**Battery quadcopter for flight training**

**Who needs it**
- Public training institutes teach groups of students to hover, turn and fly routes. They buy in lots by tender, keep the craft for years and mend them with their own staff.
- It needs no camera and carries no payload.

**Targets**
- 680 class: about 680 mm between opposite motors.
- Take-off mass 2.15 kg with battery.
- 50 minutes of hover on one charge, from a 21.6 V supply.
- Full thrust at least twice the weight.
- Packs with its propellers on into a case 620 x 620 x 310 mm inside.
- At least 150 mm clear under the body, for rough grass.
- Radio control to 1 km in plain sight, from a pilot on the ground.

**Loads and surroundings**
- A 3 g landing, taken as 70 N, all on one side of the landing gear, or with 35 N of drag there toward the craft's middle.
- Outdoors in dry weather, with dust and cut grass. No flying in rain.

**Must work with**
- The institutes' chargers: XT60 main plug and seven-pole JST-XH balance plug. Charging takes no tools.
- Their 2.4 GHz transmitters and 865 MHz telemetry stations.

**Use and repair**
- A propeller made for one direction must not fit a motor that turns the other way.
- Students can tell nose from tail in the air.
- Propellers, motors and legs swap between craft with hand tools.

**Volume, cost and maker**
- 100 a year.
- A middle-priced product: price counts in the tender, and so does repair.
- The maker is a small drone workshop. It cannot cut carbon sheet, and its tooling money reaches two small moulds at most.

---

**What fifty minutes of hover asks for**

At 2.15 kg the craft weighs 21.1 N, so each rotor lifts 5.3 N in hover. Hover power falls as the propellers grow. With four of 381 mm I estimate 210 W. At 330 mm it would be 210 x 381/330 = 242 W.

The pack is lithium-ion, six cells in series and two in parallel, with 194 Wh in 860 g. Using nine tenths of it gives 194 x 0.9/210 = 0.83 h, or 50 minutes. The smaller propellers would give 43. A lithium-polymer pack at about 180 Wh/kg would weigh 1.08 kg, which the mass target can't bear.

**Propellers that stay on in the case**

Neighbouring motors stand 481 mm apart, which leaves 100 mm between the discs. With rigid propellers the square is still about 690 mm, even with craft and propellers turned to suit the case. So each blade hinges on a 4 mm steel pin, 17.5 mm from the shaft, and both blades fold inward side by side over their arm. The square is then 548 mm over the lamp domes.

At 6,000 rpm, more than the motors' current limit allows, the heavier clockwise blade of 11.3 g, with its centre of mass at about 77 mm, pulls 0.0113 x 628² x 0.077 = 343 N. The pin is held in the hub below and in a hub plate above, so it works in double shear. Its upper end, which is drilled for a screw, takes about half: 172/7.5 = 23 MPa. Bending governs: over the 8.75 mm between the middles of hub and plate it's at most 343 x 8.75/4/5.7 = 132 MPa, and the steel yields at about 240. An O-ring gives the hinge some friction by hand; in flight the pull keeps the blade straight.

The hub screws stand 12 mm apart on anticlockwise rotors and 14 mm on clockwise ones, so a wrong propeller can't be bolted on.

That alone would let a single blade of the wrong hand onto a hub's pin, and one such blade can throw the craft over at take-off. So each root has a rim, and each hub a nose that points at the pin. The anticlockwise rim has a radius of 12.5 mm but is only 1.2 mm thick, and passes over a low nose 9.5 mm from the pin. The clockwise rim has 10.5 mm and the root's full thickness, and clears a tall nose 11.5 mm from the pin. On the other hand's hub either rim lands on the nose, whichever way up the blade is, and keeps the hub plate at least 2 mm off its seat.

**Torque at the four rotors**

Each motor is a direct-drive outrunner with a 46 mm stator, 24 magnets and 330 rpm per volt, which makes 0.029 N m per ampere. Hover takes 0.12 N m at 3,300 rpm; the motor is rated for 0.3. Its peak of 0.4 N m would take about 13.8 A. Four of those make 55 A, just under the pack's 60 A fuse. If it opens, the craft falls, and steady load should keep to three quarters of a fuse's rating. So the workshop sets every speed controller, spares too, to stop at 11 A. That makes 44 A in all, and 0.029 x 11 = 0.32 N m a motor.

Thrust rises with speed squared. At 0.4 N m it would be 5.3 x (6,000/3,300)² = 17.5 N a rotor; at 11 A I count on about 5,200 rpm, which gives 5.3 x (5,200/3,300)² = 13.2 N. I size the structure for 19 N. Two 5 x 11 x 5 bearings carry each shaft. A head on the shaft and a clip below the lower bearing take the thrust.

**Arms that can't turn or slip off**

The arms are bought carbon tubes, 16 x 14 mm. The 19 N act 234 mm outside the clamp and bend the tube with 19 x 234/166 = 27 MPa. Aluminium tube of that size would add about 54 g over the four.

Clamps alone hold the tubes. Should one slacken, a loose-fitting stud at the root and two keys at the pod still keep the motor upright, and a barbed tongue keeps the pod on. All of these stay within the tube's wall, so the bore is free for leads.

**Two plates, with the pack below**

Two 1.5 mm aluminium plates, 28.5 mm apart, grip the arm roots in nylon clamps. Carbon plates would be lighter, but the workshop can't cut them. Aluminium also lets the lower plate cool the four speed controllers.

The pack won't go between the plates: its corners reach 97 mm from the centre, and the clamps begin at 65. It hangs below in two straps. A raised floor in the lower shell guards it from the bolts above. Box and lid only cover it, so their screws don't carry its weight.

**Landing on one skid**

With legs under the motors, a landing on one leg would bend its arm with 70 x 234/166 = 99 MPa, nearly four times what the 19 N of thrust do. I use two splayed legs under the body instead, 300 mm apart at the skids. The 70 N makes 70 x (150 - 69) = 5.7 N m at the bolts that tie each leg to the frame. Those bolts run through a buttress in the side wall to the upper plate. The moment becomes a push and a pull of 5,670/30 = 189 N in the plates. Drag toward the middle works against this moment, so 70 N alone is the worse case.

**Keeping radios and compass out of the metal's way**

The legs are glass fibre, so a dipole inside each can radiate: control in the left, telemetry in the right, as seen from the front. Both end at least 45 mm below the battery box, in view of a pilot on the ground. A second control antenna lies under the cap's roof for when the craft leans. The satellite receiver and compass stand at the nose, far from the battery leads at the tail.

**Leads**

A power board between the plates feeds the speed controllers at the arm roots. Three motor leads and two lamp leads run inside each tube. The motor's keyed plug lifts out of the pod with the motor.

The main and balance plugs both sit outside the tail, so the pack charges in place. The transmitter's kill switch acts on a separate failsafe processor. Orange collars at the nose, and blue and amber lamp rings at the tail, show the heading.

**Making a hundred a year**

Shells, walls, clamps and pods are printed in nylon powder, which needs no tooling and allows thin walls and snap features. Plates are laser-cut. Motor parts are turned, and hubs and leg brackets milled. Only the blades justify moulds: 400 of each hand a year in glass-filled nylon, which uses both moulds.

**Assembly and repair**

The lower plate gets its clinch nuts, posts and leg brackets. Finished arms are bolted on by their inner screws first, so the frame stays open while the power board, walls, lower shell, box and legs go in. The upper plate with its avionics follows, then the shell and cap, the pack, the propellers, and last the battery's plugs.

A propeller comes off with two screws and a motor with four. Each leg sits on two shoulder screws in reamed holes, placed within 0.02 mm so that any leg fits any bracket. Its antenna lead runs up through the body, so changing a leg means opening the top.

**Check against the brief**

- Motor diagonal: met, about 680 mm.
- Mass: missed. Frame and covers 495 g, tubes and pods 180, motors 480, blades 89, landing gear 140, electronics 150 and battery 860 add up to about 2.39 kg. At least 245 g must come off the motors, frame and covers; how much each can give has to be worked out.
- Hover time: missed at that mass. Power rises to 210 x (2.39/2.15)^1.5 = 246 W, which leaves 43 minutes. Without those 245 g it's 50 again by estimate, with nothing to spare. Smaller motors tend to draw more, so hover power must be measured on the lightened craft, and anything above 210 W made up by shedding more weight.
- Thrust: 4 x 13.2 = 53 N at 11 A, which is 53/(2.39 x 9.81) = 2.3 times the weight by estimate; to be tested.
- Case: met, 548 x 548 x 272 mm folded.
- Ground clearance: met, 175 mm.
- Landing: not shown yet. The leg tube takes 29 MPa at its socket, 70 x 59/144, and its supplier has to state its strength. The lower plate, at an estimated 40 MPa against a yield of some 240, is to be tested. A blow on the end of a skid, or drag away from the middle, would load the leg harder, and both belong in that test.
- Control range and telling nose from tail: to be tested.
- Chargers and radios: met by the plugs and bands chosen.
- Wrong-way propellers: met while each motor sits on an arm of its own hand, for whole propellers by the spacing of the hub screws and for single blades by the rims. On the wrong hub these overlap the nose by 12.5 - 11.5 = 1 mm or 10.5 - 9.5 = 1 mm, and the pin's play gives back only 0.1 mm. Missed if a motor is swapped onto the wrong arm: both hands share one mount and plug, and the arm's speed controller sets the direction. The screw holes of motor base and pod must differ by hand.
- Swapping parts: met with hand tools, slowest for the legs.
- Dust and cut grass: to be tested, since the motors and vents are open. Rain stays excluded.
- Moulds: met, two.
- Years of use: not shown; the life of blades, bearings and clamps needs an endurance run.
- Price: not costed; parts and labour have to be added up before release.

Other points remain. The arms' first bending mode, estimated at 55 to 70 Hz, lies within the rotors' speed range, and hover itself is at 3,300/60 = 55 Hz. Propellers and bells must be balanced and the flight controller sits on dampers, but neither moves the mode. Stiffer tubes or lighter motors must lift it clear of hover. The battery leads may disturb the compass by some 8 µT at full thrust, to be measured and then corrected in the flight controller. Renewing the pack means unscrewing the lid, so there is no quick swap between lessons.

The model that follows doesn't have the lighter motors, frame and covers yet. Its weight holds up its release, for two missed targets. So do the motor mounts and the arms' bending mode.

design.py (build123d, millimetres) builds the pieces and their assembly, and ends with product, the parts list, where each made piece names the folder of its shop programs. Its other words: bodies: what moves as one, the first standing still; joins: how the copies of a body hold; joints: a tree, each at 0 in the pose drawn; holds_by: the pair that keeps a setting, or hand, or load; stops: copies that meet at the end of a range; cables: drawn only; order: each copy with the way it comes from, and how far; show: about six seconds of the product at work; in_place: wound, tied or threaded where it sits; yearly: how many are made in a year; spec: the ratings, loads, sizes and flows of such a product; drives: what moves each axis; balances: it walks, flies, swims or balances; tolerances: datums, sizes and fits that matter, by piece. Part 1 of 3:

FILE: design.py
"""Training quadcopter, 680 class. The nose points to -y."""
import math
from build123d import *


UP = (Align.CENTER, Align.CENTER, Align.MIN)
DOWN = (Align.CENTER, Align.CENTER, Align.MAX)
FLIP = Rot(180, 0, 0)
M3_CLEAR, M3_HEAD_ROOM = 3.4, 6.4
TAPPING_PILOT, TAPPING_CLEAR = 1.7, 2.5
PRESS_NUT_HOLE, PRESS_NUT_H = 4.2, 1.5  # self-clinching M3 nuts and standoffs
PRINT_PLAY = 0.3

# Centre frame
MID_Z = 221.5
PLATE_GAP, PLATE_T = 28.5, 1.5
FLOOR_Z = MID_Z - PLATE_GAP / 2
LOWER_Z = FLOOR_Z - PLATE_T
UPPER_Z = MID_Z + PLATE_GAP / 2
DECK_Z = UPPER_Z + PLATE_T
BODY_W, LOBE_R = 180, 35  # as long as it is wide
NOSE_SAG, SIDE_SAG = 4, 2  # waist between the corner lobes
SHELL_WALL, SHELL_EDGE_R, SHELL_LIP = 1.2, 3.5, 0.75
UPPER_SHELL_H, LOWER_SHELL_H = 6, 7
SHELL_TOP = UPPER_Z - SHELL_LIP + UPPER_SHELL_H
SHELL_BOTTOM = FLOOR_Z + SHELL_LIP - LOWER_SHELL_H
SHELL_BOSS_D, SHELL_SEAT = 9, 1.5
NUT_END_Z = LOWER_Z - PRESS_NUT_H  # the screws over the pack end flush with their nuts
POST_X, POST_Y, POST_L = 42, 76.5, PLATE_GAP + PLATE_T  # standoffs between the plates
WALL_AT, WALL_T, WALL_LONG = 81, 1.7, 117
WALL_RIB, WALL_RIB_Z = (48, 4.5, 1.6), 10
TAB_PITCH, TAB_W, TAB_SLOT = 56, 9.6, (11, 2)  # the tabs fill their slots, so the walls carry shear between the plates
LIGHT_X, LIGHT_W, LIGHT_H, LIGHT_DEEP = 29, 4.5, 23, 6.5
BUTTON_X, BUTTON_DEEP = 26, 17  # arming button in the tail wall
XT60_BODY, XT60_NOSE, XT60_MOUTH, XT60_SCREWS, XT60_POLES = (16, 8.4), (13.4, 6), 2.5, 25, 7.2
XT60_EARS, XT60_FLANGE, XT60_INSIDE, XT60_PLUG, TAIL_RIB = (34, 15.5), 4, 14, 14, 6.3
PLUG_WINDOW_R, PLUG_WINDOW_D = 53, 22  # over each arm's XT30 plug
VENTS = [side * x for side in (-1, 1) for x in (14, 21, 28, 35)]  # in the side walls

# Cap and avionics
CAP_W, CAP_H, CAP_WALL, CAP_CORNER, CAP_EDGE = 88, 28, 1.2, 16, 6
CAP_L = 120
CAP_SCREWS = (72, 104)
INTAKE = [(28.5, 0), (28.5, 2.5), (21, 5.3), (17.5, 5.3), (16.5, 7.3)]
DECK_OPENING = (82, 114, 28)
TRAY_Y, TRAY_SIZE, DAMPERS = 12, (46, 78), (34, 67)
DAMPER_H, DAMPER_HOLE = 6, 5
TRAY_Z = DECK_Z + DAMPER_H
TAPE = (14, 28, 1)
CONTROLLER = (38, 55, 15.5)
CONTROLLER_Z = TRAY_Z + PLATE_T + TAPE[2]
PORT_Z, PORT_OUT = 8, 1.5
GNSS, GNSS_Y, STAND_H, STAND_SCREWS, STAND_FOOT = (28, 26, 9), -43, 19, 40, 6
RADIO, RADIO_X, RADIO_Y = (15, 34, 7), 32.5, 9
GROMMET_X, GROMMET_Y, GROMMET_HOLE, GROMMET_BORE = 31.5, -16, 12, 9

# Antennas: one of each radio inside a leg, and the receiver's second under the cap's roof, a quarter wave over the upper plate
CONTROL_ANTENNA, TELEMETRY_ANTENNA = (9, 35, 0.4), (10, 79, 0.4)
ROOF_ANTENNA_Y, ROOF_Z = 48.5, SHELL_TOP + CAP_H - CAP_WALL
ANTENNA_UP, ANTENNA_CORE = 90, (12.5, 90, 6)  # up the leg from the skid's axis; the foam strip that carries it
COAX_D, COAX_HOLE, COAX_UP = 1.1, 4, 164  # the holes pass a U.FL plug
COAX_X, COAX_Y, COAX_BUSH_D = 73, 22, 6  # where the leads enter the body, behind the leg brackets

# Power board
BOARD_W, BOARD_DIAGONAL, BOARD_T, BOARD_HOLE_R, BOARD_LIFT = 84, 72, 1.6, 32, 8
BOARD_KEEP_OUT = 8  # no copper on any layer within this circle round a screw
BOARD_Z = FLOOR_Z + BOARD_LIFT
BOARD_TOP = BOARD_Z + BOARD_T
SPACER_POST_D = 5
XT30_R, XT30_POLES, XT30_SOCKET, XT30_PLUG = 27, 5, (11, 10.2, 5.2), 12
XT30_FACE = XT30_R + 2 + XT30_SOCKET[0]
INLET_X, INLET_Y = 4.4, 23
FEED_AT, STATUS_AT = (-23, -5), (22, -8)

# Battery box
BOX_W, BOX_H, BOX_WALL, BOX_CORNER = 133, 24, 1.2, 3
BOX_L, BAY_L = 162, 146
BOX_POST, LID_T, LID_SCREWS, BOX_FLANGE, SEAM = 7.6, 2, (124.4, 153.6), 2, 0.4
LID_HOLE, LID_SINK = 3, 5.6  # ISO 10642 M2.5
LID_POCKET, LID_LIP = 0.8, (30, 1.2, 2.5)
LID_Z = SHELL_BOTTOM - BOX_H
PACK, PACK_Z = (129.7, 144, 22), LID_Z + 1.6  # 6S2P of the largest 21700 cells, 21.55 x 70.8, with tabs and sleeve
PACK_BOARD = (26, 5, 15)  # fuse and protection board at the pack's tail end
STRAP_W, STRAP_T, STRAP_X, STRAP_BRIDGE, STRAP_LAP, STRAP_TAB = 16, 1, 26, 7.5, 80, 20
PAD, PAD_SET, PAD_Y = (108, 20, 2), 1.3, PACK[1] / 4  # one across each row of cells, free and squeezed
GUARD, GUARD_Z = (116, BAY_L), PACK_Z + PACK[2] + PAD_SET  # the lower shell's floor over the pack
GUARD_RIB, GUARD_RING = 1.6, 7.2
GUARD_RIBS = [(16, 24, 62), (36.5, 0, 62), (53.5, 24, 52)]  # x, and y from and to, in each quarter
LEAD_Z, LEAD_NOTCH = LID_Z + 8, 26
BALANCE_PLUG, BALANCE_LEAD_X, BALANCE_X = (19.8, 5.7, 7.5), 10, 32  # JST-XH, seven poles, parked on the box's tail wall
BALANCE_SEAT, CATCH_T, CATCH_BARB = 1.5, 1, 0.5
PRY_X, PRY_NOTCH = 38, (8, 1.2)

# Arms
ARM_ANGLES = (225, 315, 45, 135)
DIHEDRAL, MOTOR_CANT = 1, 1
ARM_D, ARM_BORE = 16, 14
CLAMP_R, CLAMP_L, CLAMP_W, CLAMP_GAP, CLAMP_BOLTS = 86, 42, 29, 0.8, (30, 22)
POD_X = 255
HANDS = (1, -1, 1, -1)  # 1 turns anticlockwise, seen from above
ROOT_END, LIP_BORE, PEG_X, PEG_HOLE = -19, 12.6, 18.5, 4  # the tube's shoulder in the clamp, and the clamp's pegs
STUD_HOLE, STUD_PLAY, ROOT_STUD_X = 4, 0.2, -9  # nylon studs lie loose in holes of the tube's wall and end short of its bore
ARM_BOLT_L, CRADLE_SCREW_L = 25, 8
ARM_BOLT_SEAT, CRADLE_SEAT = NUT_END_Z + ARM_BOLT_L - MID_Z, NUT_END_Z + CRADLE_SCREW_L - FLOOR_Z
ESC, ESC_R, HEAT_PAD_T, HEAT_PAD_SET = (13, 26, 6), 53, 1, 0.7  # speed controller on the lower plate; its gap pad, free and squeezed
CRADLE_W, CRADLE_H, CRADLE_SCREW_R = 12, 9.2, 41

# Pod: x runs outward from the motor's axis
SLEEVE_END, TUBE_END, BLOCK_START, BLOCK_END = -38, -18, 12, 27
SLEEVE_D, BARREL_D, BLOCK_D, SLIT = 18.4, 21, 25, 1.4
ARM_L = POD_X + TUBE_END - ROOT_END
KEY_NOTCH = (4, 3)  # deep and wide, in both sides of the tube's end
LATCH_X, LATCH_W, LATCH_GAP, LATCH_BARB = -32.5, 5, 0.7, 0.7  # sprung tongue in the sleeve
SEAT_Z, SEAT_D, SEAT_T = 13.5, 33, 3.5
LIMITER_D, LIMITER_FLANGE = 4.5, (7, 0.5)  # metal sleeves that take the motor screws' preload off the nylon
PANEL = (9, 9, 0.9)
COLLAR_D, COLLAR_NOSE_D, COLLAR_SLIT, SADDLE_L = 23.5, 21.5, 2.2, 11
PINCH_Z, PINCH_W, PINCH_HOLE, LUG_D, HEAD_POCKET, NUT_TRAP = -11.9, 6.6, 2.7, 7, 5, 5.2
RING_D, RING_L, DOME_D, DOME_L, SPIGOT_D, SPIGOT_L = 23, 3.5, 22, 11.5, 18, 7
DOME_SCREW_X, DOME_SCREW_Z = 23.3, -10.5
MR30_SOCKET, MR30_PLUG, MR30_POLES, MR30_X, MR30_Z = (12, 5.4, 12), 12, 3.5, -2, -0.3  # the motor's keyed plug, in line with the tube's bore
BAY_W, BAY_START, BAY_END, BAY_FLOOR = 7, -14.5, 18.2, -8.3
LAMP_X, LAMP_L, LAMP_SOCKET, LAMP_PLUG = -3, 5.6, (3, 4.2, 3), 2
PHASE_X, PHASE_PITCH = 16.5, 2.3

# Motor: z from the mounting face
BASE_D, BASE_T, MOUNT_PCD = 44, 4, 25
TOWER_D, TOWER_H, SHOULDER_D, STEP_D = 14, 12.8, 17, 9.6
BEARING_BORE, BEARING_D, BEARING_W = 5, 11, 5
SEAT_BORE, SHAFT_D = BEARING_D - 0.01, BEARING_BORE - 0.01  # the outer rings are pressed into N7 seats; the g6 shaft slides through the inner rings
BASE_WINDOWS = (4, 10.5, 19.5, 8)
STATOR_D, STATOR_Z, STATOR_H, SLOTS, TOOTH_W, OVERHANG = 46, 8, 5, 18, 2.4, 2
MAGNETS, MAGNET, AIR_GAP = 24, (1.3, 5, 6), 0.3
FLUX_D, FLUX_BORE, FLUX_Z, FLUX_H = 52, 49.4, 6.5, 7
GLUE_GAP = 0.06
BELL_D, BELL_Z, BELL_WEB, BELL_TOP, BELL_SHOULDER, BELL_WEB_D = 54, 2, 15.6, 18, 4.5, 44
BOSS_D, BOSS_TOP, BELL_BORE, SHAFT_SEAT_D = 20, 20, 5, 5.02
BELL_WINDOWS = (6, 11.5, 20.5, 4)
WINDOW_CORNER = 2.2
SHAFT_END, SHAFT_TOP, SHAFT_HEAD, RELIEF_D, RELIEF_W = -2.4, 21.4, 6.9, 4.7, 0.7
SPACER_D, SPACER_BORE, SPACER_L = 6.8, 5.1, BELL_WEB - TOWER_H  # one between the inner rings, one under the bell
SHIM_T, CLIP_T, CLIP_GROOVE_D, CLIP_GROOVE_W = 0.3, 0.7, 4, 0.75  # the shim is picked to take up the end float

# Propeller
PROP_D, PIVOT_R = 381, 17.5
HUB_W, HUB_DISC, HUB_T, HUB_GAP, HUB_PLATE_T = 15, 21, 2.5, 6.5, 2
HUB_SCREWS = {1: 12, -1: 14}  # each hand has its own screw spacing, so a propeller fits no motor that turns the other way
HUB_POST, HUB_BORE, HUB_CLEAR = (20, 7.5), 5, 3.2
PIN_HOLE, PIN_SEAT_D, PIN_D, PIN_HEAD, PIN_CHAMFER = 4, 4.02, 3.97, (5.8, 0.8), 0.2  # pressed into the hub, a slip fit in the hub plate
PIN_L, PIN_TAP, PIN_DRILL = HUB_T + HUB_GAP + HUB_PLATE_T, 5, 6
HUB_PILOT, HUB_PILOT_DEEP = 7, 1.6  # centres the hub on the shaft's head
ROOT_R, ROOT_T, ROOT_L, ROOT_BORE = 7, 4.2, 8, 4.2
# By hand of rotation, so no blade fits a hub of the other hand, either way up
BLADE_RIM = {1: (12.5, 1.2), -1: (10.5, ROOT_T)}  # radius and thickness, from the root's top down
HUB_NOSE, NOSE_W, NOSE_CORNER = {1: (9.5, 3.4), -1: (11.5, HUB_GAP)}, 3, 1  # distance from the pin, and height
WASHER, WASHER_T = (12, 4.3), 1  # one on each face of the root, which has 0.3 of end play between them
O_RING, RING_RECESS = (4, 1.5), (7.8, 0.9)  # greased, and squeezed by a fifth in the root's recess, it takes up the end play and gives the hinge its friction
BLADE_Z = BOSS_TOP + HUB_T + WASHER_T + ROOT_T / 2
# radius, leading edge, chord, angle (5.4 inch pitch), thickness, edge land, rise, camber
BLADE = [(PIVOT_R + ROOT_L, ROOT_R, 2 * ROOT_R, 0, ROOT_T, ROOT_T, 0, 0), (32, 7.2, 15, 5, 4.3, 3.5, 0, 0), (40, 8.5, 20, 13, 3.6, 2, 0, 0.3),
         (48, 10.5, 28, 18.5, 3, 1.1, 0, 0.9), (56, 12, 33, 20, 2.7, 0.9, 0.1, 1.4), (65, 12.5, 34, 18.5, 2.4, 0.9, 0.4, 1.6),
         (77, 12, 33, 16, 2.2, 0.9, 0.8, 1.6), (92, 11, 30.5, 13.5, 2, 0.9, 1.5, 1.5), (110, 10, 28, 11.2, 1.8, 0.9, 2.5, 1.4),
         (130, 8.8, 24.5, 9.5, 1.7, 0.9, 3.7, 1.2), (150, 7.3, 21, 8.3, 1.5, 0.9, 5, 1), (167, 5.8, 17.5, 7.4, 1.4, 0.9, 6.2, 0.8),
         (179, 4.4, 14.5, 7, 1.3, 0.9, 7.1, 0.6), (186, 2.8, 11.5, 6.7, 1.2, 0.9, 7.6, 0.4), (PROP_D / 2, 0.5, 7.5, 6.5, 1.1, 0.9, 8, 0.2)]
PROP_ANGLES = (17, 16, 40, -33)
BLADE_SWING = {1: (-121.5, 124), -1: (-124, 121.5)}  # by hand of rotation; the hub ends it

# Landing gear: lengths run up the leg from the skid's axis
TRACK, SPLAY = 300, 20
SKID_D, SKID_BORE, SKID_L = 10, 8, 294
FOOT_D, FOOT_BORE, FOOT_L, FOOT_END = 16, 9.7, 24, 3
LEG_D, LEG_BORE, LEG_START, LEG_L = 15, 13, 7, 181
TEE_D, TEE_WAIST_D, TEE_STEP, TEE_TOP, TEE_SLEEVE_D, TEE_L, TEE_WEB, TEE_FLANGE = 18.5, 17.4, 15, 29, 14, 44, 16.4, 6
TEE_SCREWS, TEE_SEAT = [(y, z) for y in (-12.4, 12.4) for z in (10, 24)], 3.3
SOCKET_START, SOCKET_D, SOCKET_L, SOCKET_DEEP, NECK_D, NECK_L, TONGUE_T = 173, 17.8, 18, 15, 11, 16, 7
CROSS_BOLTS, CROSS_INBOARD = (195.5, 202.3), 1.2
CROSS_HOLE, CROSS_SHOULDER, CROSS_THREAD, CROSS_DEEP = 3, (2.98, 14), 4, 14.3  # shoulder screws in reamed holes
CROSS_ZONE, CROSS_THREAD_ZONE = 0.02, 0.04  # positions of those holes and of their threads, so any leg fits any bracket
FORK_X, FORK_W, FORK_H, FORK_SLOT, FORK_CHAMFER, SLOT_END_X = (74.5, 85.5), 18, 17.7, 7.1, 4.5, 73.5
BRACKET_IN, BRACKET_L, BRACKET_T, BRACKET_CORNER, BRACKET_SCREWS = 60, 36, 3, 4, [(x, y) for x in (64.5, 75.5) for y in (-13.5, 13.5)]
TIE_X, TIE_Y, TIE_BOSS_D, BUTTRESS_WALL = 69, 7, 6.6, 2  # bolts that tie each bracket through a buttress to the upper plate


def polar(radius, degrees):
    return radius * math.cos(math.radians(degrees)), radius * math.sin(math.radians(degrees))


def corners(width, length, y=0):
    return [(sx * width / 2, y + sy * length / 2) for sx, sy in ((-1, -1), (1, -1), (1, 1), (-1, 1))]


LEG = Pos(TRACK / 2, 0, FOOT_D / 2) * Rot(0, -SPLAY, 0)
POSTS = corners(2 * POST_X, 2 * POST_Y)
on_arms = lambda *spots: [tuple((Rot(0, 0, a) * Pos(*spot)).position)[:2] for a in ARM_ANGLES for spot in spots]
ARM_BOLTS, CLAMP_BOLT_SPOTS = (on_arms(*[(CLAMP_R + end * CLAMP_BOLTS[0] / 2, side * CLAMP_BOLTS[1] / 2) for side in (-1, 1)]) for end in (-1, 1))
CRADLE_SCREWS = on_arms((CRADLE_SCREW_R, 0))
NUT_SPOTS = ARM_BOLTS + CLAMP_BOLT_SPOTS + CRADLE_SCREWS
BRACKET_HOLES = BRACKET_SCREWS + [(TIE_X, -TIE_Y), (TIE_X, TIE_Y)]
LEG_SCREWS = [(side * x, y) for side in (-1, 1) for x, y in BRACKET_SCREWS]
TIE_BOLTS = corners(2 * TIE_X, 2 * TIE_Y)
BOARD_HOLES = [polar(BOARD_HOLE_R, a) for a in (0, 90, 180, 270)]
DAMPER_SPOTS = corners(*DAMPERS, TRAY_Y)
STAND_SPOTS = [(side * STAND_SCREWS / 2, GNSS_Y) for side in (-1, 1)]
COAX_BUSHES = [(side * COAX_X, COAX_Y) for side in (-1, 1)]
GROMMETS = [(side * GROMMET_X, GROMMET_Y) for side in (-1, 1)]
MOUNT_HOLES = [polar(MOUNT_PCD / 2, a) for a in (45, 135, 225, 315)]
HUB_HOLES = {hand: [(0, side * apart / 2) for side in (-1, 1)] for hand, apart in HUB_SCREWS.items()}
PIVOTS = [(side * PIVOT_R, 0) for side in (1, -1)]
FORK_HOLES = [((LEG * Pos(-CROSS_INBOARD, 0, up)).position.X, (LEG * Pos(-CROSS_INBOARD, 0, up)).position.Z - LOWER_Z) for up in CROSS_BOLTS]
SEAT = Pos(0, 0, SEAT_Z) * Rot(0, -MOTOR_CANT, 0)


# ---------------------------------------------------------------- sketches
def body_outline(inset):
    """Four round lobes over the arms, joined by shallow hollow arcs."""
    c, r = BODY_W / 2 - LOBE_R, LOBE_R - inset
    nose, side = (math.degrees(2 * math.atan(sag / c)) for sag in (NOSE_SAG, SIDE_SAG))
    on_lobe = lambda a: Vector(c, c) + Vector(*polar(r, a))
    a, b = on_lobe(-side), on_lobe(90 + nose)
    with BuildSketch() as outline:
        with BuildLine():
            for sx, sy in ((1, 1), (-1, 1), (-1, -1), (1, -1)):
                ThreePointArc(*[(sx * p.X, sy * p.Y) for p in (a, on_lobe(45), b)])
            for s in (-1, 1):
                ThreePointArc((s * a.X, a.Y), (s * (BODY_W / 2 - SIDE_SAG - inset), 0), (s * a.X, -a.Y))
                ThreePointArc((b.X, s * b.Y), (0, s * (BODY_W / 2 - NOSE_SAG - inset)), (-b.X, s * b.Y))
        make_face()
    return outline.sketch


def plate_blank():
    """What both plates share: outline, holes of the legs' tie bolts, and slots for the walls' tabs."""
    with BuildSketch() as blank:
        add(body_outline(SHELL_WALL + PRINT_PLAY))
        with Locations(*TIE_BOLTS):
            Circle(M3_CLEAR / 2, mode=Mode.SUBTRACT)
        with PolarLocations(CLAMP_R, 4, start_angle=45):  # lightening holes under the clamps
            RectangleRounded(24, 13, 5, mode=Mode.SUBTRACT)
        with PolarLocations(WALL_AT - WALL_T / 2, 4):
            with GridLocations(1, TAB_PITCH, 1, 2):
                SlotOverall(*TAB_SLOT, rotation=90, mode=Mode.SUBTRACT)
    return blank.sketch


def spoke_windows(count, inner, outer, spoke):
    with BuildSketch() as windows:
        Circle(outer)
        Circle(inner, mode=Mode.SUBTRACT)
        with PolarLocations(outer, count, start_angle=180 / count):
            Rectangle(2 * outer, spoke, mode=Mode.SUBTRACT)
        fillet(windows.vertices(), WINDOW_CORNER)
    return windows.sketch


def hub_outline():
    with BuildSketch() as outline:
        SlotCenterToCenter(2 * PIVOT_R, HUB_W)
        Circle(HUB_DISC / 2)
        fillet([v for v in outline.vertices() if abs(v.X) < HUB_DISC / 2 and abs(v.Y) > 1], 6)
    return outline.sketch


def turned(profile, axis=Axis.Z):
    """A profile of (radius, length) points, revolved about z or x."""
    with BuildPart() as part:
        with BuildSketch(Plane.XZ):
            Polygon(*(profile if axis == Axis.Z else [(x, r) for r, x in profile]), align=None)
        revolve(axis=axis)
    return part.part


def tube(outside, bore, length):
    with BuildPart() as part:
        with BuildSketch():
            Circle(outside / 2)
            Circle(bore / 2, mode=Mode.SUBTRACT)
        extrude(amount=length)
    return part.part


# ---------------------------------------------------------------- centre frame
def make_lower_plate():
    """Carries arms, legs and pack, and is the heat sink of the four speed controllers."""
    with BuildPart() as plate:
        with BuildSketch():
            add(plate_blank())
            with Locations(*NUT_SPOTS, *POSTS):
                Circle(PRESS_NUT_HOLE / 2, mode=Mode.SUBTRACT)
            with Locations(*on_arms((CLAMP_R - PEG_X, 0), (CLAMP_R + PEG_X, 0))):
                Circle(PEG_HOLE / 2, mode=Mode.SUBTRACT)
            with Locations(*BOARD_HOLES, *LEG_SCREWS):
                Circle(M3_CLEAR / 2, mode=Mode.SUBTRACT)
            with Locations(*COAX_BUSHES):
                Circle(COAX_BUSH_D / 2 + PRINT_PLAY, mode=Mode.SUBTRACT)
            with Locations(*corners(2 * STRAP_X, PACK[1] - STRAP_BRIDGE)):  # slots of the battery straps
                with GridLocations(1, STRAP_BRIDGE + STRAP_T, 1, 2):
                    SlotOverall(STRAP_W + 2.5, STRAP_T + 1.4, mode=Mode.SUBTRACT)
            Circle(26, mode=Mode.SUBTRACT)  # lightening holes
            with GridLocations(1, 114, 1, 2):
                RectangleRounded(27, 38, 6, mode=Mode.SUBTRACT)
            with GridLocations(94, 1, 2, 1):
                RectangleRounded(18, 44, 6, mode=Mode.SUBTRACT)
        extrude(amount=PLATE_T)
    return plate.part


def make_upper_plate():
    with BuildPart() as plate:
        with BuildSketch():
            add(plate_blank())
            with Locations(*POSTS, *CLAMP_BOLT_SPOTS):
                Circle(M3_CLEAR / 2, mode=Mode.SUBTRACT)
            with Locations(*ARM_BOLTS):  # a key reaches the sunk arm bolts
                Circle(M3_HEAD_ROOM / 2, mode=Mode.SUBTRACT)
            with PolarLocations(PLUG_WINDOW_R, 4, start_angle=45):
                Circle(PLUG_WINDOW_D / 2, mode=Mode.SUBTRACT)
            with Locations(*DAMPER_SPOTS):
                Circle(DAMPER_HOLE / 2, mode=Mode.SUBTRACT)
            with Locations(*STAND_SPOTS):
                Circle(TAPPING_CLEAR / 2, mode=Mode.SUBTRACT)
            with Locations(*GROMMETS):
                Circle(GROMMET_HOLE / 2, mode=Mode.SUBTRACT)
            with Locations((0, TRAY_Y)):  # lightening and air holes
                RectangleRounded(42, 54, 8, mode=Mode.SUBTRACT)
            with Locations((0, GNSS_Y + 8)):
                RectangleRounded(24, 28, 6, mode=Mode.SUBTRACT)
            with GridLocations(98, 1, 2, 1):
                RectangleRounded(15, 44, 6, mode=Mode.SUBTRACT)
            with GridLocations(137, 50, 2, 2):
                RectangleRounded(14, 24, 6, mode=Mode.SUBTRACT)
            with GridLocations(1, 129, 1, 2):
                RectangleRounded(62, 20, 8, mode=Mode.SUBTRACT)
        extrude(amount=PLATE_T)
    return plate.part


def shell_dish(height):
    """A shallow dish that wraps a plate's edge: outer face on z = 0, open upward."""
    with BuildPart() as room:
        extrude(Pos(0, 0, SHELL_WALL) * body_outline(SHELL_WALL), amount=height, dir=(0, 0, 1))
        fillet(room.edges().group_by(Axis.Z)[0], SHELL_EDGE_R - SHELL_WALL)
    with BuildPart() as dish:
        extrude(body_outline(0), amount=height, dir=(0, 0, 1))
        fillet(dish.edges().group_by(Axis.Z)[0], SHELL_EDGE_R)
        add(room.part, mode=Mode.SUBTRACT)
        with Locations(*POSTS):
            Cylinder(SHELL_BOSS_D / 2, height - SHELL_LIP - PLATE_T, align=UP)
            Cylinder(M3_CLEAR / 2, height, align=UP, mode=Mode.SUBTRACT)
    return dish.part


def make_lower_shell():
    """Its raised middle is the pack's guard. Ribs, and rings round the nuts and screw heads, bear on the lower plate, so a blow goes from the pack into the plate and past every screw."""
    rise, plate = GUARD_Z - SHELL_BOTTOM, LOWER_Z - SHELL_BOTTOM
    with BuildPart() as shell:
        add(shell_dish(LOWER_SHELL_H))
        with Locations(*[(x, y, SHELL_WALL) for x, y in CLAMP_BOLT_SPOTS + TIE_BOLTS + LEG_SCREWS]):  # room for the bolts' tips
            Cylinder(2.2, 0.4, align=DOWN, mode=Mode.SUBTRACT)
        with BuildSketch():  # guard
            RectangleRounded(GUARD[0] + 2 * SHELL_WALL, GUARD[1] + 2 * SHELL_WALL, 3 + SHELL_WALL)
        extrude(amount=rise + SHELL_WALL)
        with BuildSketch():  # its ribs and rings; the straps run between them
            for x, start, end in GUARD_RIBS:
                with Locations(*corners(2 * x, start + end)):
                    Rectangle(GUARD_RIB, end - start)
            with Locations(*ARM_BOLTS, *BOARD_HOLES[1::2]):
                Circle(GUARD_RING / 2 + GUARD_RIB)
                Circle(GUARD_RING / 2, mode=Mode.SUBTRACT)
        extrude(amount=plate)
        with BuildSketch():
            RectangleRounded(*GUARD, 3)
        extrude(amount=rise, mode=Mode.SUBTRACT)
        with Locations(*COAX_BUSHES):  # bushes that take the antennas' leads through the plate
            Cylinder(COAX_BUSH_D / 2, LOWER_SHELL_H, align=UP)
            Cylinder(COAX_HOLE / 2, LOWER_SHELL_H, align=UP, mode=Mode.SUBTRACT)
        with BuildSketch():
            with Locations(*corners(2 * STRAP_X, PACK[1] + STRAP_T)):  # slots for the straps' ends
                SlotOverall(STRAP_W + 4, STRAP_T + 3)
            RectangleRounded(26, 38, 6)  # air holes, only under those of the plate
            with GridLocations(94, 1, 2, 1):
                RectangleRounded(12, 36, 5)
            with GridLocations(sum(FORK_X) - 1.5, 1, 2, 1):
                Rectangle(FORK_X[1] - FORK_X[0] + 1.5 + 2 * PRINT_PLAY, FORK_W + 2 * PRINT_PLAY)
        extrude(amount=plate, mode=Mode.SUBTRACT)
    return shell.part


def make_upper_shell():
    """Top face on z = 0."""
    with BuildPart() as shell:
        add(FLIP * shell_dish(UPPER_SHELL_H))
        with Locations(*POSTS):
            Cylinder(M3_HEAD_ROOM / 2, SHELL_TOP - DECK_Z - SHELL_SEAT, align=DOWN, mode=Mode.SUBTRACT)
        with BuildSketch():  # lips that locate the cap
            with GridLocations(CAP_W - 2 * (CAP_WALL + PRINT_PLAY) - 1.2, 1, 2, 1):
                Rectangle(1.2, 56)
        extrude(amount=1.5)
        with BuildSketch():
            RectangleRounded(*DECK_OPENING)
            with Locations(*corners(*CAP_SCREWS)):
                Circle(TAPPING_CLEAR / 2)
        extrude(amount=-SHELL_WALL, mode=Mode.SUBTRACT)
    return shell.part


def make_cap():
    with BuildPart() as room:
        with BuildSketch():
            RectangleRounded(CAP_W - 2 * CAP_WALL, CAP_L - 2 * CAP_WALL, CAP_CORNER - CAP_WALL)
        extrude(amount=CAP_H - CAP_WALL, taper=1)
        fillet(room.edges().group_by(Axis.Z)[-1], CAP_EDGE - CAP_WALL)
    with BuildPart() as cap:
        with BuildSketch():
            RectangleRounded(CAP_W, CAP_L, CAP_CORNER)
        extrude(amount=CAP_H, taper=1)
        fillet(cap.edges().group_by(Axis.Z)[-1], CAP_EDGE)
        add(room.part, mode=Mode.SUBTRACT)
        with Locations(*corners(*CAP_SCREWS)):
            Cylinder(3.8, 8, align=UP)
            Cylinder(TAPPING_PILOT / 2, 8, align=UP, mode=Mode.SUBTRACT)
        with BuildSketch(Plane.XZ.offset(CAP_L / 2)):  # air intake
            Polygon(*INTAKE, *[(-x, z) for x, z in INTAKE[::-1]], align=None)
        extrude(amount=-4, mode=Mode.SUBTRACT)
    return cap.part


def wall_blank():
    """A wall between two arm clamps: outer face on y = 0, inside toward +y, tabs into both plates. It is short of the upper plate, so the bolts squeeze the clamps."""
    with BuildPart() as wall:
        with BuildSketch(Plane.XZ) as face:
            with Locations((0, -PRINT_PLAY / 2)):
                Rectangle(WALL_LONG, PLATE_GAP - PRINT_PLAY)
            with GridLocations(TAB_PITCH, 1, 2, 1):
                Rectangle(TAB_W, PLATE_GAP + 2 * PLATE_T - 0.4)
            chamfer([v for v in face.vertices() if abs(v.Y) > PLATE_GAP / 2 + 1], 0.6)
        extrude(amount=-WALL_T)
        with Locations((0, WALL_T, WALL_RIB_Z), (0, WALL_T, -WALL_RIB_Z)):
            Box(*WALL_RIB, align=(Align.CENTER, Align.MIN, Align.CENTER))
    return wall.part


def make_nose_wall():
    with BuildPart() as wall:
        add(wall_blank())
        with Locations((LIGHT_X, 0, 0)):
            Box(LIGHT_W + PRINT_PLAY, 3 * WALL_T, LIGHT_H + PRINT_PLAY, mode=Mode.SUBTRACT)
    return wall.part


def make_side_wall():
    """Its buttress is bolted between the plates over the leg bracket, so the leg's moment goes into both plates as a push and a pull."""
    wide, deep = 2 * TIE_Y + BUTTRESS_WALL, WALL_AT - BRACKET_IN
    bolts = [(side * TIE_Y, WALL_AT - TIE_X) for side in (-1, 1)]
    with BuildPart() as wall:
        add(wall_blank())
        with BuildSketch(Plane.XZ):  # air outlets
            with Locations(*[(x, 0) for x in VENTS]):
                SlotOverall(16, 3, rotation=90)
        extrude(amount=-WALL_T, mode=Mode.SUBTRACT)
        with BuildSketch():  # buttress
            Rectangle(wide, deep, align=(Align.CENTER, Align.MIN))
            with Locations((0, (deep + WALL_T - BUTTRESS_WALL) / 2)):
                RectangleRounded(wide - 2 * BUTTRESS_WALL, deep - WALL_T - BUTTRESS_WALL, 1.5, mode=Mode.SUBTRACT)
            with Locations(*bolts):
                Circle(TIE_BOSS_D / 2)
                Circle(M3_CLEAR / 2, mode=Mode.SUBTRACT)
        extrude(amount=PLATE_GAP / 2, both=True)
    return wall.part


def make_tail_wall():
    # Carries the XT60E-M panel socket, which enters from inside on the power board's pigtail, and the arming button
    with BuildPart() as wall:
        add(wall_blank())
        with Locations((0, WALL_T, WALL_RIB_Z), (0, WALL_T, -WALL_RIB_Z)):  # deeper ribs for the plug's push and pull
            Box(TAB_PITCH + TAB_W, TAIL_RIB, WALL_RIB[2], align=(Align.CENTER, Align.MIN, Align.CENTER))
        with BuildSketch(Plane.XZ):
            Rectangle(XT60_BODY[0] + PRINT_PLAY, XT60_BODY[1] + PRINT_PLAY)
            with GridLocations(XT60_SCREWS, 1, 2, 1):
                Circle(M3_CLEAR / 2)
            with Locations((-BUTTON_X, 0)):
                Circle(3.5 + PRINT_PLAY / 2)
        extrude(amount=-WALL_T, mode=Mode.SUBTRACT)
    return wall.part


def make_light_bar():
    with BuildPart() as bar:
        Box(LIGHT_W, WALL_T, LIGHT_H, align=(Align.CENTER, Align.MIN, Align.CENTER))
        with BuildSketch(Plane.XZ.offset(-WALL_T)):
            Rectangle(LIGHT_W + 3, LIGHT_H + 2)
        extrude(amount=-1.2)
        with BuildSketch(Plane.XZ.offset(-WALL_T)):
            Circle(3.2)
        extrude(amount=WALL_T - LIGHT_DEEP)
        with BuildSketch(Plane.XZ.offset(-LIGHT_DEEP)):  # seat of a 3 mm LED
            Circle(1.5 + PRINT_PLAY / 2)
        extrude(amount=4.6, mode=Mode.SUBTRACT)
    return bar.part


def clamp_half(side):
    """Half an arm clamp, below (-1) or above (1) the tube, whose axis runs through the origin. The lip at the inner end stops the tube and keeps the leads off its cut edge."""
    bore = Plane((Rot(0, -DIHEDRAL, 0)))
    waist, outward = CLAMP_BOLTS[0] - 10, Align.MIN if side > 0 else Align.MAX
    with BuildPart() as clamp:
        with BuildSketch(Plane.XY.offset(side * PLATE_GAP / 2)):
            RectangleRounded(CLAMP_L, CLAMP_W, 2.5)
            with GridLocations(1, CLAMP_W, 1, 2):
                RectangleRounded(waist, 9.6, 2, mode=Mode.SUBTRACT)
            with Locations(*corners(*CLAMP_BOLTS)):
                Circle(M3_CLEAR / 2, mode=Mode.SUBTRACT)
        extrude(amount=-side * (PLATE_GAP / 2 + 1))
        split(bisect_by=bore.offset(side * CLAMP_GAP / 2), keep=Keep.TOP if side > 0 else Keep.BOTTOM)
        add(bore.location * turned([(0, -CLAMP_L), (LIP_BORE / 2, -CLAMP_L), (LIP_BORE / 2, ROOT_END), (ARM_D / 2, ROOT_END), (ARM_D / 2, CLAMP_L), (0, CLAMP_L)], Axis.X), mode=Mode.SUBTRACT)
        for end in (-1, 1):  # lightening pockets
            with BuildSketch(Plane.YZ.offset(end * 3)):
                Rectangle(16, PLATE_GAP / 2, align=(Align.CENTER, outward))
                Circle(ARM_D / 2 + 1.6, mode=Mode.SUBTRACT)
            extrude(amount=end * (PEG_X - 5), mode=Mode.SUBTRACT)
        with BuildSketch(Plane.XY.offset(side * PLATE_GAP / 2)):  # the bolts keep their full columns
            with Locations(*corners(*CLAMP_BOLTS)):
                Circle(3.2)
                Circle(M3_CLEAR / 2, mode=Mode.SUBTRACT)
        extrude(amount=-side * (PLATE_GAP / 2 - 4))
    return clamp.part


def make_arm_clamp():
    """The lower half. Two pegs set it on the lower plate, and a stud clocks the tube in it; its cradle holds the speed controller down on that plate."""
    floor, screw_x = Plane.XY.offset(-PLATE_GAP / 2), CRADLE_SCREW_R - CLAMP_R
    stud, foot, tip = (STUD_HOLE - STUD_PLAY) / 2, -ARM_D / 2 - 0.5, -ARM_BORE / 2
    with BuildPart() as clamp:
        add(clamp_half(-1))
        with Locations(Rot(0, -DIHEDRAL, 0) * Pos(ROOT_STUD_X, 0, 0)):  # stud
            add(turned([(0, foot), (stud, foot), (stud, tip - 0.3), (stud - 0.3, tip), (0, tip)]))
        with BuildSketch(floor):  # cradle
            with Locations((screw_x - 4.2, 0)):
                Rectangle(4.2 - screw_x - CLAMP_L / 2, CRADLE_W, align=(Align.MIN, Align.CENTER))
            with Locations((screw_x, 0)):
                Circle(M3_CLEAR / 2, mode=Mode.SUBTRACT)
        extrude(amount=CRADLE_H)
        with Locations(floor.location * Pos(ESC_R - CLAMP_R, 0, 0)):
            Box(ESC[0] + 2 * PRINT_PLAY, ESC[1], ESC[2] + HEAT_PAD_SET, align=UP, mode=Mode.SUBTRACT)
        with Locations(floor.location * Pos(screw_x, 0, CRADLE_SEAT)):
            Cylinder(M3_HEAD_ROOM / 2, CRADLE_H, align=UP, mode=Mode.SUBTRACT)
        with BuildSketch(floor):
            with GridLocations(2 * PEG_X, 1, 2, 1):
                Circle(PEG_HOLE / 2 - 0.1)
        extrude(amount=-PLATE_T)
        chamfer(clamp.edges().group_by(Axis.Z)[0], 0.4)
    return clamp.part


def make_clamp_cap():
    """The upper half. Its inner bolts are sunk and hold the arm on the lower plate alone; the outer two pass through the upper plate as well."""
    with BuildPart() as cap:
        add(clamp_half(1))
        with BuildSketch(Plane.XY.offset(ARM_BOLT_SEAT)):  # steps for the sunk bolts
            with Locations((-CLAMP_L / 2, 0)):
                with GridLocations(1, CLAMP_W, 1, 2):
                    Rectangle(CLAMP_L - CLAMP_BOLTS[0] + 11, CLAMP_W - CLAMP_BOLTS[1] + 7.6)
        extrude(amount=PLATE_GAP / 2, mode=Mode.SUBTRACT)
    return cap.part


def make_tray():
    with BuildPart() as tray:
        with BuildSketch():
            RectangleRounded(*TRAY_SIZE, 6)
            with Locations(*corners(*DAMPERS)):
                Circle(DAMPER_HOLE / 2, mode=Mode.SUBTRACT)
            RectangleRounded(30, 18, 5, mode=Mode.SUBTRACT)
        extrude(amount=PLATE_T)
    return tray.part


def make_gnss_stand():
    # Lifts the compass at the nose, the far end from the battery leads
    with BuildPart() as stand:
        with BuildSketch(Plane.XZ):
            Rectangle(GNSS[0] + 2, STAND_H, align=(Align.CENTER, Align.MIN))
            Rectangle(GNSS[0] - 1.2, STAND_H - 1.6, align=(Align.CENTER, Align.MIN), mode=Mode.SUBTRACT)
        extrude(amount=8, both=True)
        with BuildSketch():
            with GridLocations(STAND_SCREWS - 3, 1, 2, 1):
                RectangleRounded(9, 8, 2)
            with GridLocations(STAND_SCREWS, 1, 2, 1):
                Circle(TAPPING_PILOT / 2, mode=Mode.SUBTRACT)
        extrude(amount=STAND_FOOT)
    return stand.part


def make_foam_tape():
    with BuildPart() as tape:
        with BuildSketch():
            RectangleRounded(*TAPE[:2], 1.5)
        extrude(amount=TAPE[2])
    return tape.part


def make_power_board():
    with BuildPart() as board:
        with BuildSketch():
            Rectangle(BOARD_W, BOARD_W)
            Rectangle(BOARD_DIAGONAL, BOARD_DIAGONAL, rotation=45, mode=Mode.INTERSECT)
            with Locations(*BOARD_HOLES):
                Circle(1.6, mode=Mode.SUBTRACT)
            with Locations((-INLET_X, INLET_Y), (INLET_X, INLET_Y)):  # 12 AWG leads
                Circle(1.4, mode=Mode.SUBTRACT)
            with PolarLocations(XT30_R, 4, start_angle=45):  # pins of the XT30PW connectors
                with GridLocations(1, XT30_POLES, 1, 2):
                    Circle(0.95, mode=Mode.SUBTRACT)
        extrude(amount=BOARD_T)
    return board.part


# ---------------------------------------------------------------- battery box
def make_box():
    """A cover round the pack, which hangs in its straps from the lower plate. The pack is charged in place: its main and balance leads both come out at the tail."""
    wide, thick, long = BALANCE_PLUG
    park = Plane(Pos(BALANCE_X, BOX_L / 2, LEAD_Z - LID_Z) * TO_TAIL)
    inner, back, barb = wide / 2 + 0.2, BALANCE_SEAT + long, wide / 2 - CATCH_BARB
    with BuildPart() as box:
        with BuildSketch():
            RectangleRounded(BOX_W, BOX_L, BOX_CORNER)
            RectangleRounded(BOX_W - 2 * BOX_WALL, BOX_L - 2 * BOX_WALL, BOX_CORNER - BOX_WALL, mode=Mode.SUBTRACT)
            with Locations(*corners(*LID_SCREWS)):
                RectangleRounded(BOX_POST, BOX_POST, 2.5)
        extrude(amount=BOX_H)
        chamfer(box.faces().sort_by(Axis.Z)[0].outer_wire().edges(), SEAM)
        with BuildSketch(Plane.YZ):  # the posts lead the pack in
            Polygon((-BAY_L / 2 - 0.8, 0), (BAY_L / 2 + 0.8, 0), (BAY_L / 2 - 0.2, 2.5), (0.2 - BAY_L / 2, 2.5), align=None)
        extrude(amount=BOX_W / 2 - BOX_WALL, both=True, mode=Mode.SUBTRACT)
        with BuildSketch(Plane.XY.offset(BOX_H)):  # lugs for the four fixing screws
            RectangleRounded(BOX_W, BOX_L, BOX_CORNER)
            Rectangle(BOX_W, BAY_L + 0.4, mode=Mode.SUBTRACT)
            Rectangle(2 * POST_X - 11, BOX_L, mode=Mode.SUBTRACT)
            with Locations(*POSTS):
                Circle(M3_CLEAR / 2, mode=Mode.SUBTRACT)
        extrude(amount=-BOX_FLANGE)
        with Locations(*corners(*LID_SCREWS)):
            Cylinder(1.75, 6, align=UP, mode=Mode.SUBTRACT)
        with BuildSketch(Plane.XZ.offset(-BOX_L / 2)):  # notch for the battery leads
            RectangleRounded(LEAD_NOTCH, 2 * (LEAD_Z - LID_Z) + 7, 3)
        extrude(amount=BOX_WALL, mode=Mode.SUBTRACT)
        with BuildSketch(Plane.XZ.offset(BOX_L / 2)):  # notch in the seam, to lift the lid
            with Locations((PRY_X, 0)):
                SlotOverall(PRY_NOTCH[0], 2 * PRY_NOTCH[1])
        extrude(amount=-BOX_WALL, mode=Mode.SUBTRACT)
        with BuildSketch(park):  # seat of the balance plug, which covers its contacts in flight
            Rectangle(wide - 1.5, thick + PRINT_PLAY + 2 * BOX_WALL)
        extrude(amount=BALANCE_SEAT + 2.5)
        with BuildSketch(park.offset(BALANCE_SEAT)):
            Rectangle(wide, thick + PRINT_PLAY)
        extrude(amount=3, taper=-7, mode=Mode.SUBTRACT)
        with BuildSketch(Plane(park.location * TO_NOSE)):  # its two catches, which let go to a pull
            Polygon((inner, 0), (inner + CATCH_T, 0), (inner + CATCH_T, back + 2.3), (inner + 0.3, back + 2.3), (barb, back + CATCH_BARB + 0.05), (inner, back - 0.15), align=None)
            mirror(about=Plane.YZ)
        extrude(amount=thick / 2, both=True)
    return box.part


def make_lid():
    """The face that meets the box is on z = 0. The lid carries only itself."""
    with BuildPart() as lid:
        with BuildSketch():
            RectangleRounded(BOX_W, BOX_L, BOX_CORNER)
        extrude(amount=-LID_T)
        chamfer(lid.edges().filter_by(Plane.XY), SEAM)
        with Locations(*[Pos(x, y, -LID_T) * FLIP for x, y in corners(*LID_SCREWS)]):
            CounterSinkHole(LID_HOLE / 2, LID_SINK / 2, LID_T, counter_sink_angle=90)
        with BuildSketch():  # pockets between ribs, with room for the straps' laps
            with GridLocations(BOX_W / 3 - 1.5, 1, 3, 1):
                RectangleRounded(BOX_W / 3 - 3, BAY_L, 4)
            with GridLocations(2 * STRAP_X, 1, 2, 1):
                Rectangle(STRAP_W + 4, BAY_L - 8)
        extrude(amount=-LID_POCKET, mode=Mode.SUBTRACT)
        with BuildSketch():  # lips that locate it in the box
            with GridLocations(2 * POST_X - 4, BOX_L - 2 * (BOX_WALL + PRINT_PLAY) - LID_LIP[1], 2, 2):
                Rectangle(*LID_LIP[:2])
        extrude(amount=LID_LIP[2])
        chamfer(lid.edges().group_by(Axis.Z)[-1].filter_by(Axis.X), 0.4)
    return lid.part


def make_battery_pad():
    with BuildPart() as pad:
        with BuildSketch():
            RectangleRounded(*PAD[:2], 2)
        extrude(amount=PAD[2])
    return pad.part


# ---------------------------------------------------------------- pods
def make_pod():
    """Two keys clock it on the tube and a barbed tongue keeps it there, all within the tube's wall: the bore stays clear for the leads and their socket."""
    along = lambda x: Plane.YZ.offset(x)
    barb, crown = (STUD_HOLE - STUD_PLAY) / 2 - 0.1, ARM_D / 2
    latch_root, latch_tip = TUBE_END - 1, LATCH_X - STUD_HOLE / 2 - 0.5
    with BuildPart() as pod:
        add(turned([(0, SLEEVE_END), (SLEEVE_D / 2 - 0.4, SLEEVE_END), (SLEEVE_D / 2, SLEEVE_END + 0.6), (SLEEVE_D / 2, TUBE_END), (BARREL_D / 2, TUBE_END),
                    (BARREL_D / 2, BLOCK_START - 1.5), (BLOCK_D / 2, BLOCK_START + 0.5), (BLOCK_D / 2, BLOCK_END - 1), (RING_D / 2, BLOCK_END), (0, BLOCK_END)], Axis.X))
        with BuildSketch(along(TUBE_END)):  # neck under the motor
            Rectangle(12, SEAT_Z + 1, align=(Align.CENTER, Align.MIN))
        extrude(amount=BLOCK_START + 2 - TUBE_END)
        with BuildSketch(Plane.XY.offset(4)):  # outer saddle
            with Locations(((BLOCK_START + BLOCK_END) / 2 - 0.25, 0)):
                RectangleRounded(BLOCK_END - BLOCK_START - 2.5, 22, 3)
        extrude(amount=SEAT_Z - 3)
        with Locations(SEAT):
            Cylinder(SEAT_D / 2, SEAT_T, align=DOWN)
        split(bisect_by=Plane(SEAT), keep=Keep.BOTTOM)
        # Split sleeve for the 16 mm arm tube
        add(turned([(0, SLEEVE_END), (ARM_D / 2 + 0.3, SLEEVE_END), (ARM_D / 2, SLEEVE_END + 0.6), (ARM_D / 2, TUBE_END), (0, TUBE_END)], Axis.X), mode=Mode.SUBTRACT)
        with BuildSketch(along(SLEEVE_END)):
            Rectangle(SLIT, SLEEVE_D, align=(Align.CENTER, Align.MAX))
        extrude(amount=TUBE_END - SLEEVE_END - 1, mode=Mode.SUBTRACT)
        for side in (-1, 1):  # keys, with round noses that lead in
            with BuildSketch(Plane.XZ.offset(side * ARM_BORE / 2)):
                with Locations((TUBE_END, 0)):
                    SlotOverall(2 * (KEY_NOTCH[0] - PRINT_PLAY), KEY_NOTCH[1] - STUD_PLAY)
            extrude(amount=side * (ARM_D - ARM_BORE + 1) / 2)
        with BuildSketch():  # tongue, which the collar covers and so locks
            with Locations((latch_root, 0)):
                Rectangle(latch_root - latch_tip + LATCH_GAP, LATCH_W + 2 * LATCH_GAP, align=(Align.MAX, Align.CENTER))
                Rectangle(latch_root - latch_tip, LATCH_W, align=(Align.MAX, Align.CENTER), mode=Mode.SUBTRACT)
        extrude(amount=SLEEVE_D, mode=Mode.SUBTRACT)
        with BuildPart():  # its barb, ramped toward the sleeve's mouth
            with BuildSketch(Plane.XZ):
                Polygon((LATCH_X - barb, crown + 0.5), (LATCH_X - barb, crown), (LATCH_X, crown - LATCH_BARB), (LATCH_X + barb, crown - LATCH_BARB), (LATCH_X + barb, crown + 0.5), align=None)
            extrude(amount=barb, both=True)
            with Locations((LATCH_X, 0, 0)):
                Cylinder(barb - 0.05, SLEEVE_D, mode=Mode.INTERSECT)
        with BuildSketch(along(TUBE_END)):  # bay of the motor's plug, with a groove for the lamp's lead
            with Locations((0, MR30_Z - MR30_SOCKET[2] / 2)):
                Rectangle(BAY_W, ARM_BORE, align=(Align.CENTER, Align.MIN))
            with Locations((0, BAY_FLOOR)):
                Rectangle(3, -BAY_FLOOR, align=(Align.CENTER, Align.MIN))
        extrude(amount=BLOCK_END - TUBE_END, mode=Mode.SUBTRACT)
        with BuildSketch():  # it is open under the motor, so the plug lifts out with it
            with Locations(((BAY_START + BAY_END) / 2, 0)):
                Rectangle(BAY_END - BAY_START, BAY_W)
        extrude(amount=SEAT_Z + 1, mode=Mode.SUBTRACT)
        Cylinder(1.25, BARREL_D, align=DOWN, mode=Mode.SUBTRACT)  # drain
        with BuildSketch(along(BLOCK_END)):
            Circle((SPIGOT_D + PRINT_PLAY) / 2)
        extrude(amount=BLOCK_START + 2 - BLOCK_END, mode=Mode.SUBTRACT)
        for side in (-1, 1):  # flat panel on each flank
            with BuildSketch(Plane.XZ.offset(side * BARREL_D / 2)):
                RectangleRounded(*PANEL[:2], 1)
            extrude(amount=-side * PANEL[2], mode=Mode.SUBTRACT)
        with BuildSketch(Plane(SEAT)):  # four M3 on a 25 circle
            with Locations(*MOUNT_HOLES):
                Circle(LIMITER_D / 2)
        extrude(amount=-SEAT_T, mode=Mode.SUBTRACT)
        with BuildSketch(Plane(SEAT).offset(-SEAT_T)):
            with Locations(*MOUNT_HOLES):
                Circle(LIMITER_FLANGE[0] / 2 + 0.2)
        extrude(amount=-BLOCK_D, mode=Mode.SUBTRACT)
        with Locations(SEAT):  # room for the shaft's clip
            Cylinder(BEARING_D / 2 - 0.5, 3, align=DOWN, mode=Mode.SUBTRACT)
        with Locations((DOME_SCREW_X, 0, DOME_SCREW_Z)):
            Cylinder(TAPPING_CLEAR / 2, 6, mode=Mode.SUBTRACT)
            Cylinder(2.3, 4, align=DOWN, mode=Mode.SUBTRACT)
    return pod.part

def make_collar():
    """Pinches the pod's split sleeve on the tube and locks its tongue; its saddle lies close under the motor base, which keeps the lug downward."""
    step = TUBE_END - SADDLE_L
    saddle = Plane.YZ.offset(step)
    pinch = Plane(PINCH * TO_NOSE)
    with BuildPart() as collar:
        add(turned([(0, SLEEVE_END), (COLLAR_NOSE_D / 2 - 0.6, SLEEVE_END), (COLLAR_NOSE_D / 2, SLEEVE_END + 0.6), (COLLAR_NOSE_D / 2, step - 1.2),
                    (COLLAR_NOSE_D / 2 - SEAM, step - 0.8), (COLLAR_NOSE_D / 2 - SEAM, step + 1), (0, step + 1)], Axis.X))
        with BuildSketch(saddle) as section:
            Circle(COLLAR_D / 2)
            Polygon((-10, 5), (10, 5), (8, SEAT_Z - 0.8), (-8, SEAT_Z - 0.8), align=None)
            fillet(section.vertices().group_by(Axis.Y)[-1], 2)
        extrude(amount=SADDLE_L)
        with BuildSketch(pinch):
            SlotCenterPoint((0, 1.5), (0, 0), LUG_D)
        extrude(amount=PINCH_W / 2 + 2, both=True)
        add(turned([(0, SLEEVE_END), (SLEEVE_D / 2, SLEEVE_END), (SLEEVE_D / 2, TUBE_END - 0.5), (SLEEVE_D / 2 + 0.5, TUBE_END), (0, TUBE_END)], Axis.X), mode=Mode.SUBTRACT)
        with BuildSketch(Plane.YZ.offset(SLEEVE_END)):
            Rectangle(COLLAR_SLIT, COLLAR_D, align=(Align.CENTER, Align.MAX))
        extrude(amount=TUBE_END - SLEEVE_END, mode=Mode.SUBTRACT)
        with BuildSketch(pinch):
            Circle(PINCH_HOLE / 2)
        extrude(amount=PINCH_W, both=True, mode=Mode.SUBTRACT)
        with BuildSketch(pinch.offset(PINCH_W / 2)):
            Circle(HEAD_POCKET / 2)
        extrude(amount=8, mode=Mode.SUBTRACT)
        with BuildSketch(pinch.offset(-PINCH_W / 2)):  # nut trap
            RegularPolygon(NUT_TRAP / 2, 6, major_radius=False)
        extrude(amount=-8, mode=Mode.SUBTRACT)
    return collar.part


RING_PROFILE = [((SPIGOT_D + PRINT_PLAY) / 2, 0), (RING_D / 2 - 0.3, 0), (RING_D / 2, 0.3), (RING_D / 2, RING_L - 0.3), (RING_D / 2 - 0.3, RING_L), ((SPIGOT_D + PRINT_PLAY) / 2, RING_L)]


def make_lamp_ring():
    # Lightly tinted, it passes half the lamp's light, and looks dark over the black spigot while unlit
    with BuildPart() as ring:
        add(turned(RING_PROFILE))
    return ring.part


def make_dome():
    """Closes the pod and holds the side-emitting lamp in the plane of the ring; x = 0 is the pod's end face."""
    with BuildPart() as dome:
        with BuildSketch(Plane.XZ):
            with Locations((RING_L, 0)):
                Ellipse(DOME_L, DOME_D / 2, align=Align.CENTER)
                Ellipse(DOME_L - 1.6, SPIGOT_D / 2 - 1.6, mode=Mode.SUBTRACT)
                Rectangle(DOME_D, DOME_D, align=Align.MIN, mode=Mode.INTERSECT)
        revolve(axis=Axis.X)
        add(turned([(3.5, -SPIGOT_L), (SPIGOT_D / 2 - 0.6, -SPIGOT_L), (SPIGOT_D / 2, 0.6 - SPIGOT_L), (SPIGOT_D / 2, RING_L), (SPIGOT_D / 2 - 1.6, RING_L),
                    (SPIGOT_D / 2 - 1.6, -0.8), (2.65, -0.8), (2.65, LAMP_X + 1), (3.5, LAMP_X + 1)], Axis.X))
        with BuildSketch(Plane.YZ):  # light windows
            Rectangle(DOME_D, 8.5)
            Rectangle(8.5, DOME_D)
        extrude(amount=RING_L, mode=Mode.SUBTRACT)
        with Locations((DOME_SCREW_X - BLOCK_END, 0, 0)):
            Cylinder(TAPPING_PILOT / 2, DOME_D, align=DOWN, mode=Mode.SUBTRACT)
    return dome.part


# ---------------------------------------------------------------- motors
BASE_OUTSIDE = [(BASE_D / 2 - 0.5, 0), (BASE_D / 2, 0.5), (BASE_D / 2, BASE_T - 0.3), (BASE_D / 2 - 0.3, BASE_T), (SHOULDER_D / 2, BASE_T), (SHOULDER_D / 2, STATOR_Z),
                (TOWER_D / 2, STATOR_Z), (TOWER_D / 2, TOWER_H - 0.4), (TOWER_D / 2 - 0.4, TOWER_H)]
BASE_INSIDE = [(SEAT_BORE / 2 + 0.3, TOWER_H), (SEAT_BORE / 2, TOWER_H - 0.3), (SEAT_BORE / 2, TOWER_H - BEARING_W), (STEP_D / 2, TOWER_H - BEARING_W),
               (STEP_D / 2, BEARING_W), (SEAT_BORE / 2, BEARING_W), (SEAT_BORE / 2, 0.3), (SEAT_BORE / 2 + 0.3, 0)]
BELL_OUTSIDE = [(BELL_D / 2 - 0.3, BELL_Z), (BELL_D / 2, BELL_Z + 0.3), (BELL_D / 2, BELL_TOP),
                (BOSS_D / 2, BELL_TOP), (BOSS_D / 2, BOSS_TOP - 0.3), (BOSS_D / 2 - 0.3, BOSS_TOP)]
BELL_INSIDE = [(BELL_WEB_D / 2, BELL_WEB), (FLUX_BORE / 2, FLUX_Z + FLUX_H + 0.6), (FLUX_BORE / 2, FLUX_Z + FLUX_H), (FLUX_D / 2, FLUX_Z + FLUX_H),
               (FLUX_D / 2, BELL_Z + 0.3), (FLUX_D / 2 + 0.3, BELL_Z)]
FLUX_OUT = (FLUX_D - GLUE_GAP) / 2
FLUX_PROFILE = [(FLUX_BORE / 2, 0), (FLUX_OUT, 0), (FLUX_OUT, FLUX_H - 0.3), (FLUX_OUT - 0.3, FLUX_H), (FLUX_BORE / 2, FLUX_H)]
SHAFT_R = SHAFT_D / 2
SHAFT_PROFILE = [(0, SHAFT_END), (SHAFT_R - 0.3, SHAFT_END), (SHAFT_R, SHAFT_END + 0.3), (SHAFT_R, -SHIM_T - CLIP_GROOVE_W), (CLIP_GROOVE_D / 2, -SHIM_T - CLIP_GROOVE_W),
                 (CLIP_GROOVE_D / 2, -SHIM_T), (SHAFT_R, -SHIM_T), (SHAFT_R, BELL_WEB), (SHAFT_SEAT_D / 2, BELL_WEB), (SHAFT_SEAT_D / 2, BOSS_TOP - RELIEF_W), (RELIEF_D / 2, BOSS_TOP - RELIEF_W), (RELIEF_D / 2, BOSS_TOP),
                 (SHAFT_HEAD / 2, BOSS_TOP), (SHAFT_HEAD / 2, SHAFT_TOP - 0.3), (SHAFT_HEAD / 2 - 0.3, SHAFT_TOP), (0, SHAFT_TOP)]


def make_motor_base():
    # Seats for two 685 ball bearings
    with BuildPart() as base:
        add(turned(BASE_OUTSIDE + BASE_INSIDE))
        extrude(spoke_windows(*BASE_WINDOWS), amount=BASE_T, dir=(0, 0, 1), mode=Mode.SUBTRACT)
        with Locations(*MOUNT_HOLES):
            Cylinder(1.5, BASE_T, align=UP, mode=Mode.SUBTRACT)
    return base.part


def motor_bell(hand):
    with BuildPart() as bell:
        add(turned(BELL_OUTSIDE + [(BELL_BORE / 2 + 0.3, BOSS_TOP), (BELL_BORE / 2, BOSS_TOP - 0.3), (BELL_BORE / 2, BELL_WEB + 0.2), (BELL_BORE / 2 + 0.2, BELL_WEB)] + BELL_INSIDE))
        fillet([e for e in bell.edges().filter_by(GeomType.CIRCLE) if e.radius > BELL_D / 2 - 0.1 and e.center().Z > BELL_TOP - 0.1], BELL_SHOULDER)
        extrude(spoke_windows(*BELL_WINDOWS), amount=BOSS_TOP, dir=(0, 0, 1), mode=Mode.SUBTRACT)  # cooling windows
        with Locations(*HUB_HOLES[hand]):
            Cylinder(1.5, BOSS_TOP, align=UP, mode=Mode.SUBTRACT)
    return bell.part


def make_bell():
    return motor_bell(1)


def make_cw_bell():
    return motor_bell(-1)


def make_flux_ring():
    with BuildPart() as ring:
        add(turned(FLUX_PROFILE))
    return ring.part


def make_shaft():
    # The head takes the thrust from the bell; a DIN 6799 4 clip in the groove passes it to the lower bearing
    with BuildPart() as shaft:
        add(turned(SHAFT_PROFILE))
    return shaft.part


def make_bearing_spacer():
    with BuildPart() as spacer:
        add(tube(SPACER_D, SPACER_BORE, SPACER_L))
    return spacer.part


def make_stator_core():
    with BuildPart() as core:
        with BuildSketch(Plane.XY.offset(STATOR_Z)):
            Circle(STATOR_D / 2)
            Circle(STATOR_D / 2 - 1.3, mode=Mode.SUBTRACT)
            with PolarLocations(STATOR_D / 2, SLOTS, start_angle=180 / SLOTS):
                Rectangle(4, 1.6, mode=Mode.SUBTRACT)
            Circle(10.5)
            with PolarLocations(16, SLOTS):
                Rectangle(12, TOOTH_W)
            Circle((TOWER_D + GLUE_GAP) / 2, mode=Mode.SUBTRACT)
        extrude(amount=STATOR_H)
        chamfer(core.edges().filter_by(GeomType.CIRCLE).sort_by(SortBy.RADIUS)[:2], 0.3)
    return core.part


def make_winding():
    middle = STATOR_Z + STATOR_H / 2
    with BuildPart() as coil:
        for r, width in ((11.2, 3.7), (21, 6.8)):
            with BuildSketch(Plane.YZ.offset(r)):
                with Locations((0, middle)):
                    RectangleRounded(width, STATOR_H + 2 * OVERHANG - 0.4, width * 0.4)
        loft()
        with Locations((16, 0, middle)):
            Box(12, TOOTH_W, STATOR_H, mode=Mode.SUBTRACT)
    with BuildPart() as winding:
        with PolarLocations(0, SLOTS):
            add(coil.part)
        add(Pos(0, 0, STATOR_Z - OVERHANG - 0.2) * tube(2 * PHASE_X + 2.4, 2 * PHASE_X - 2.4, 0.8))
    return winding.part
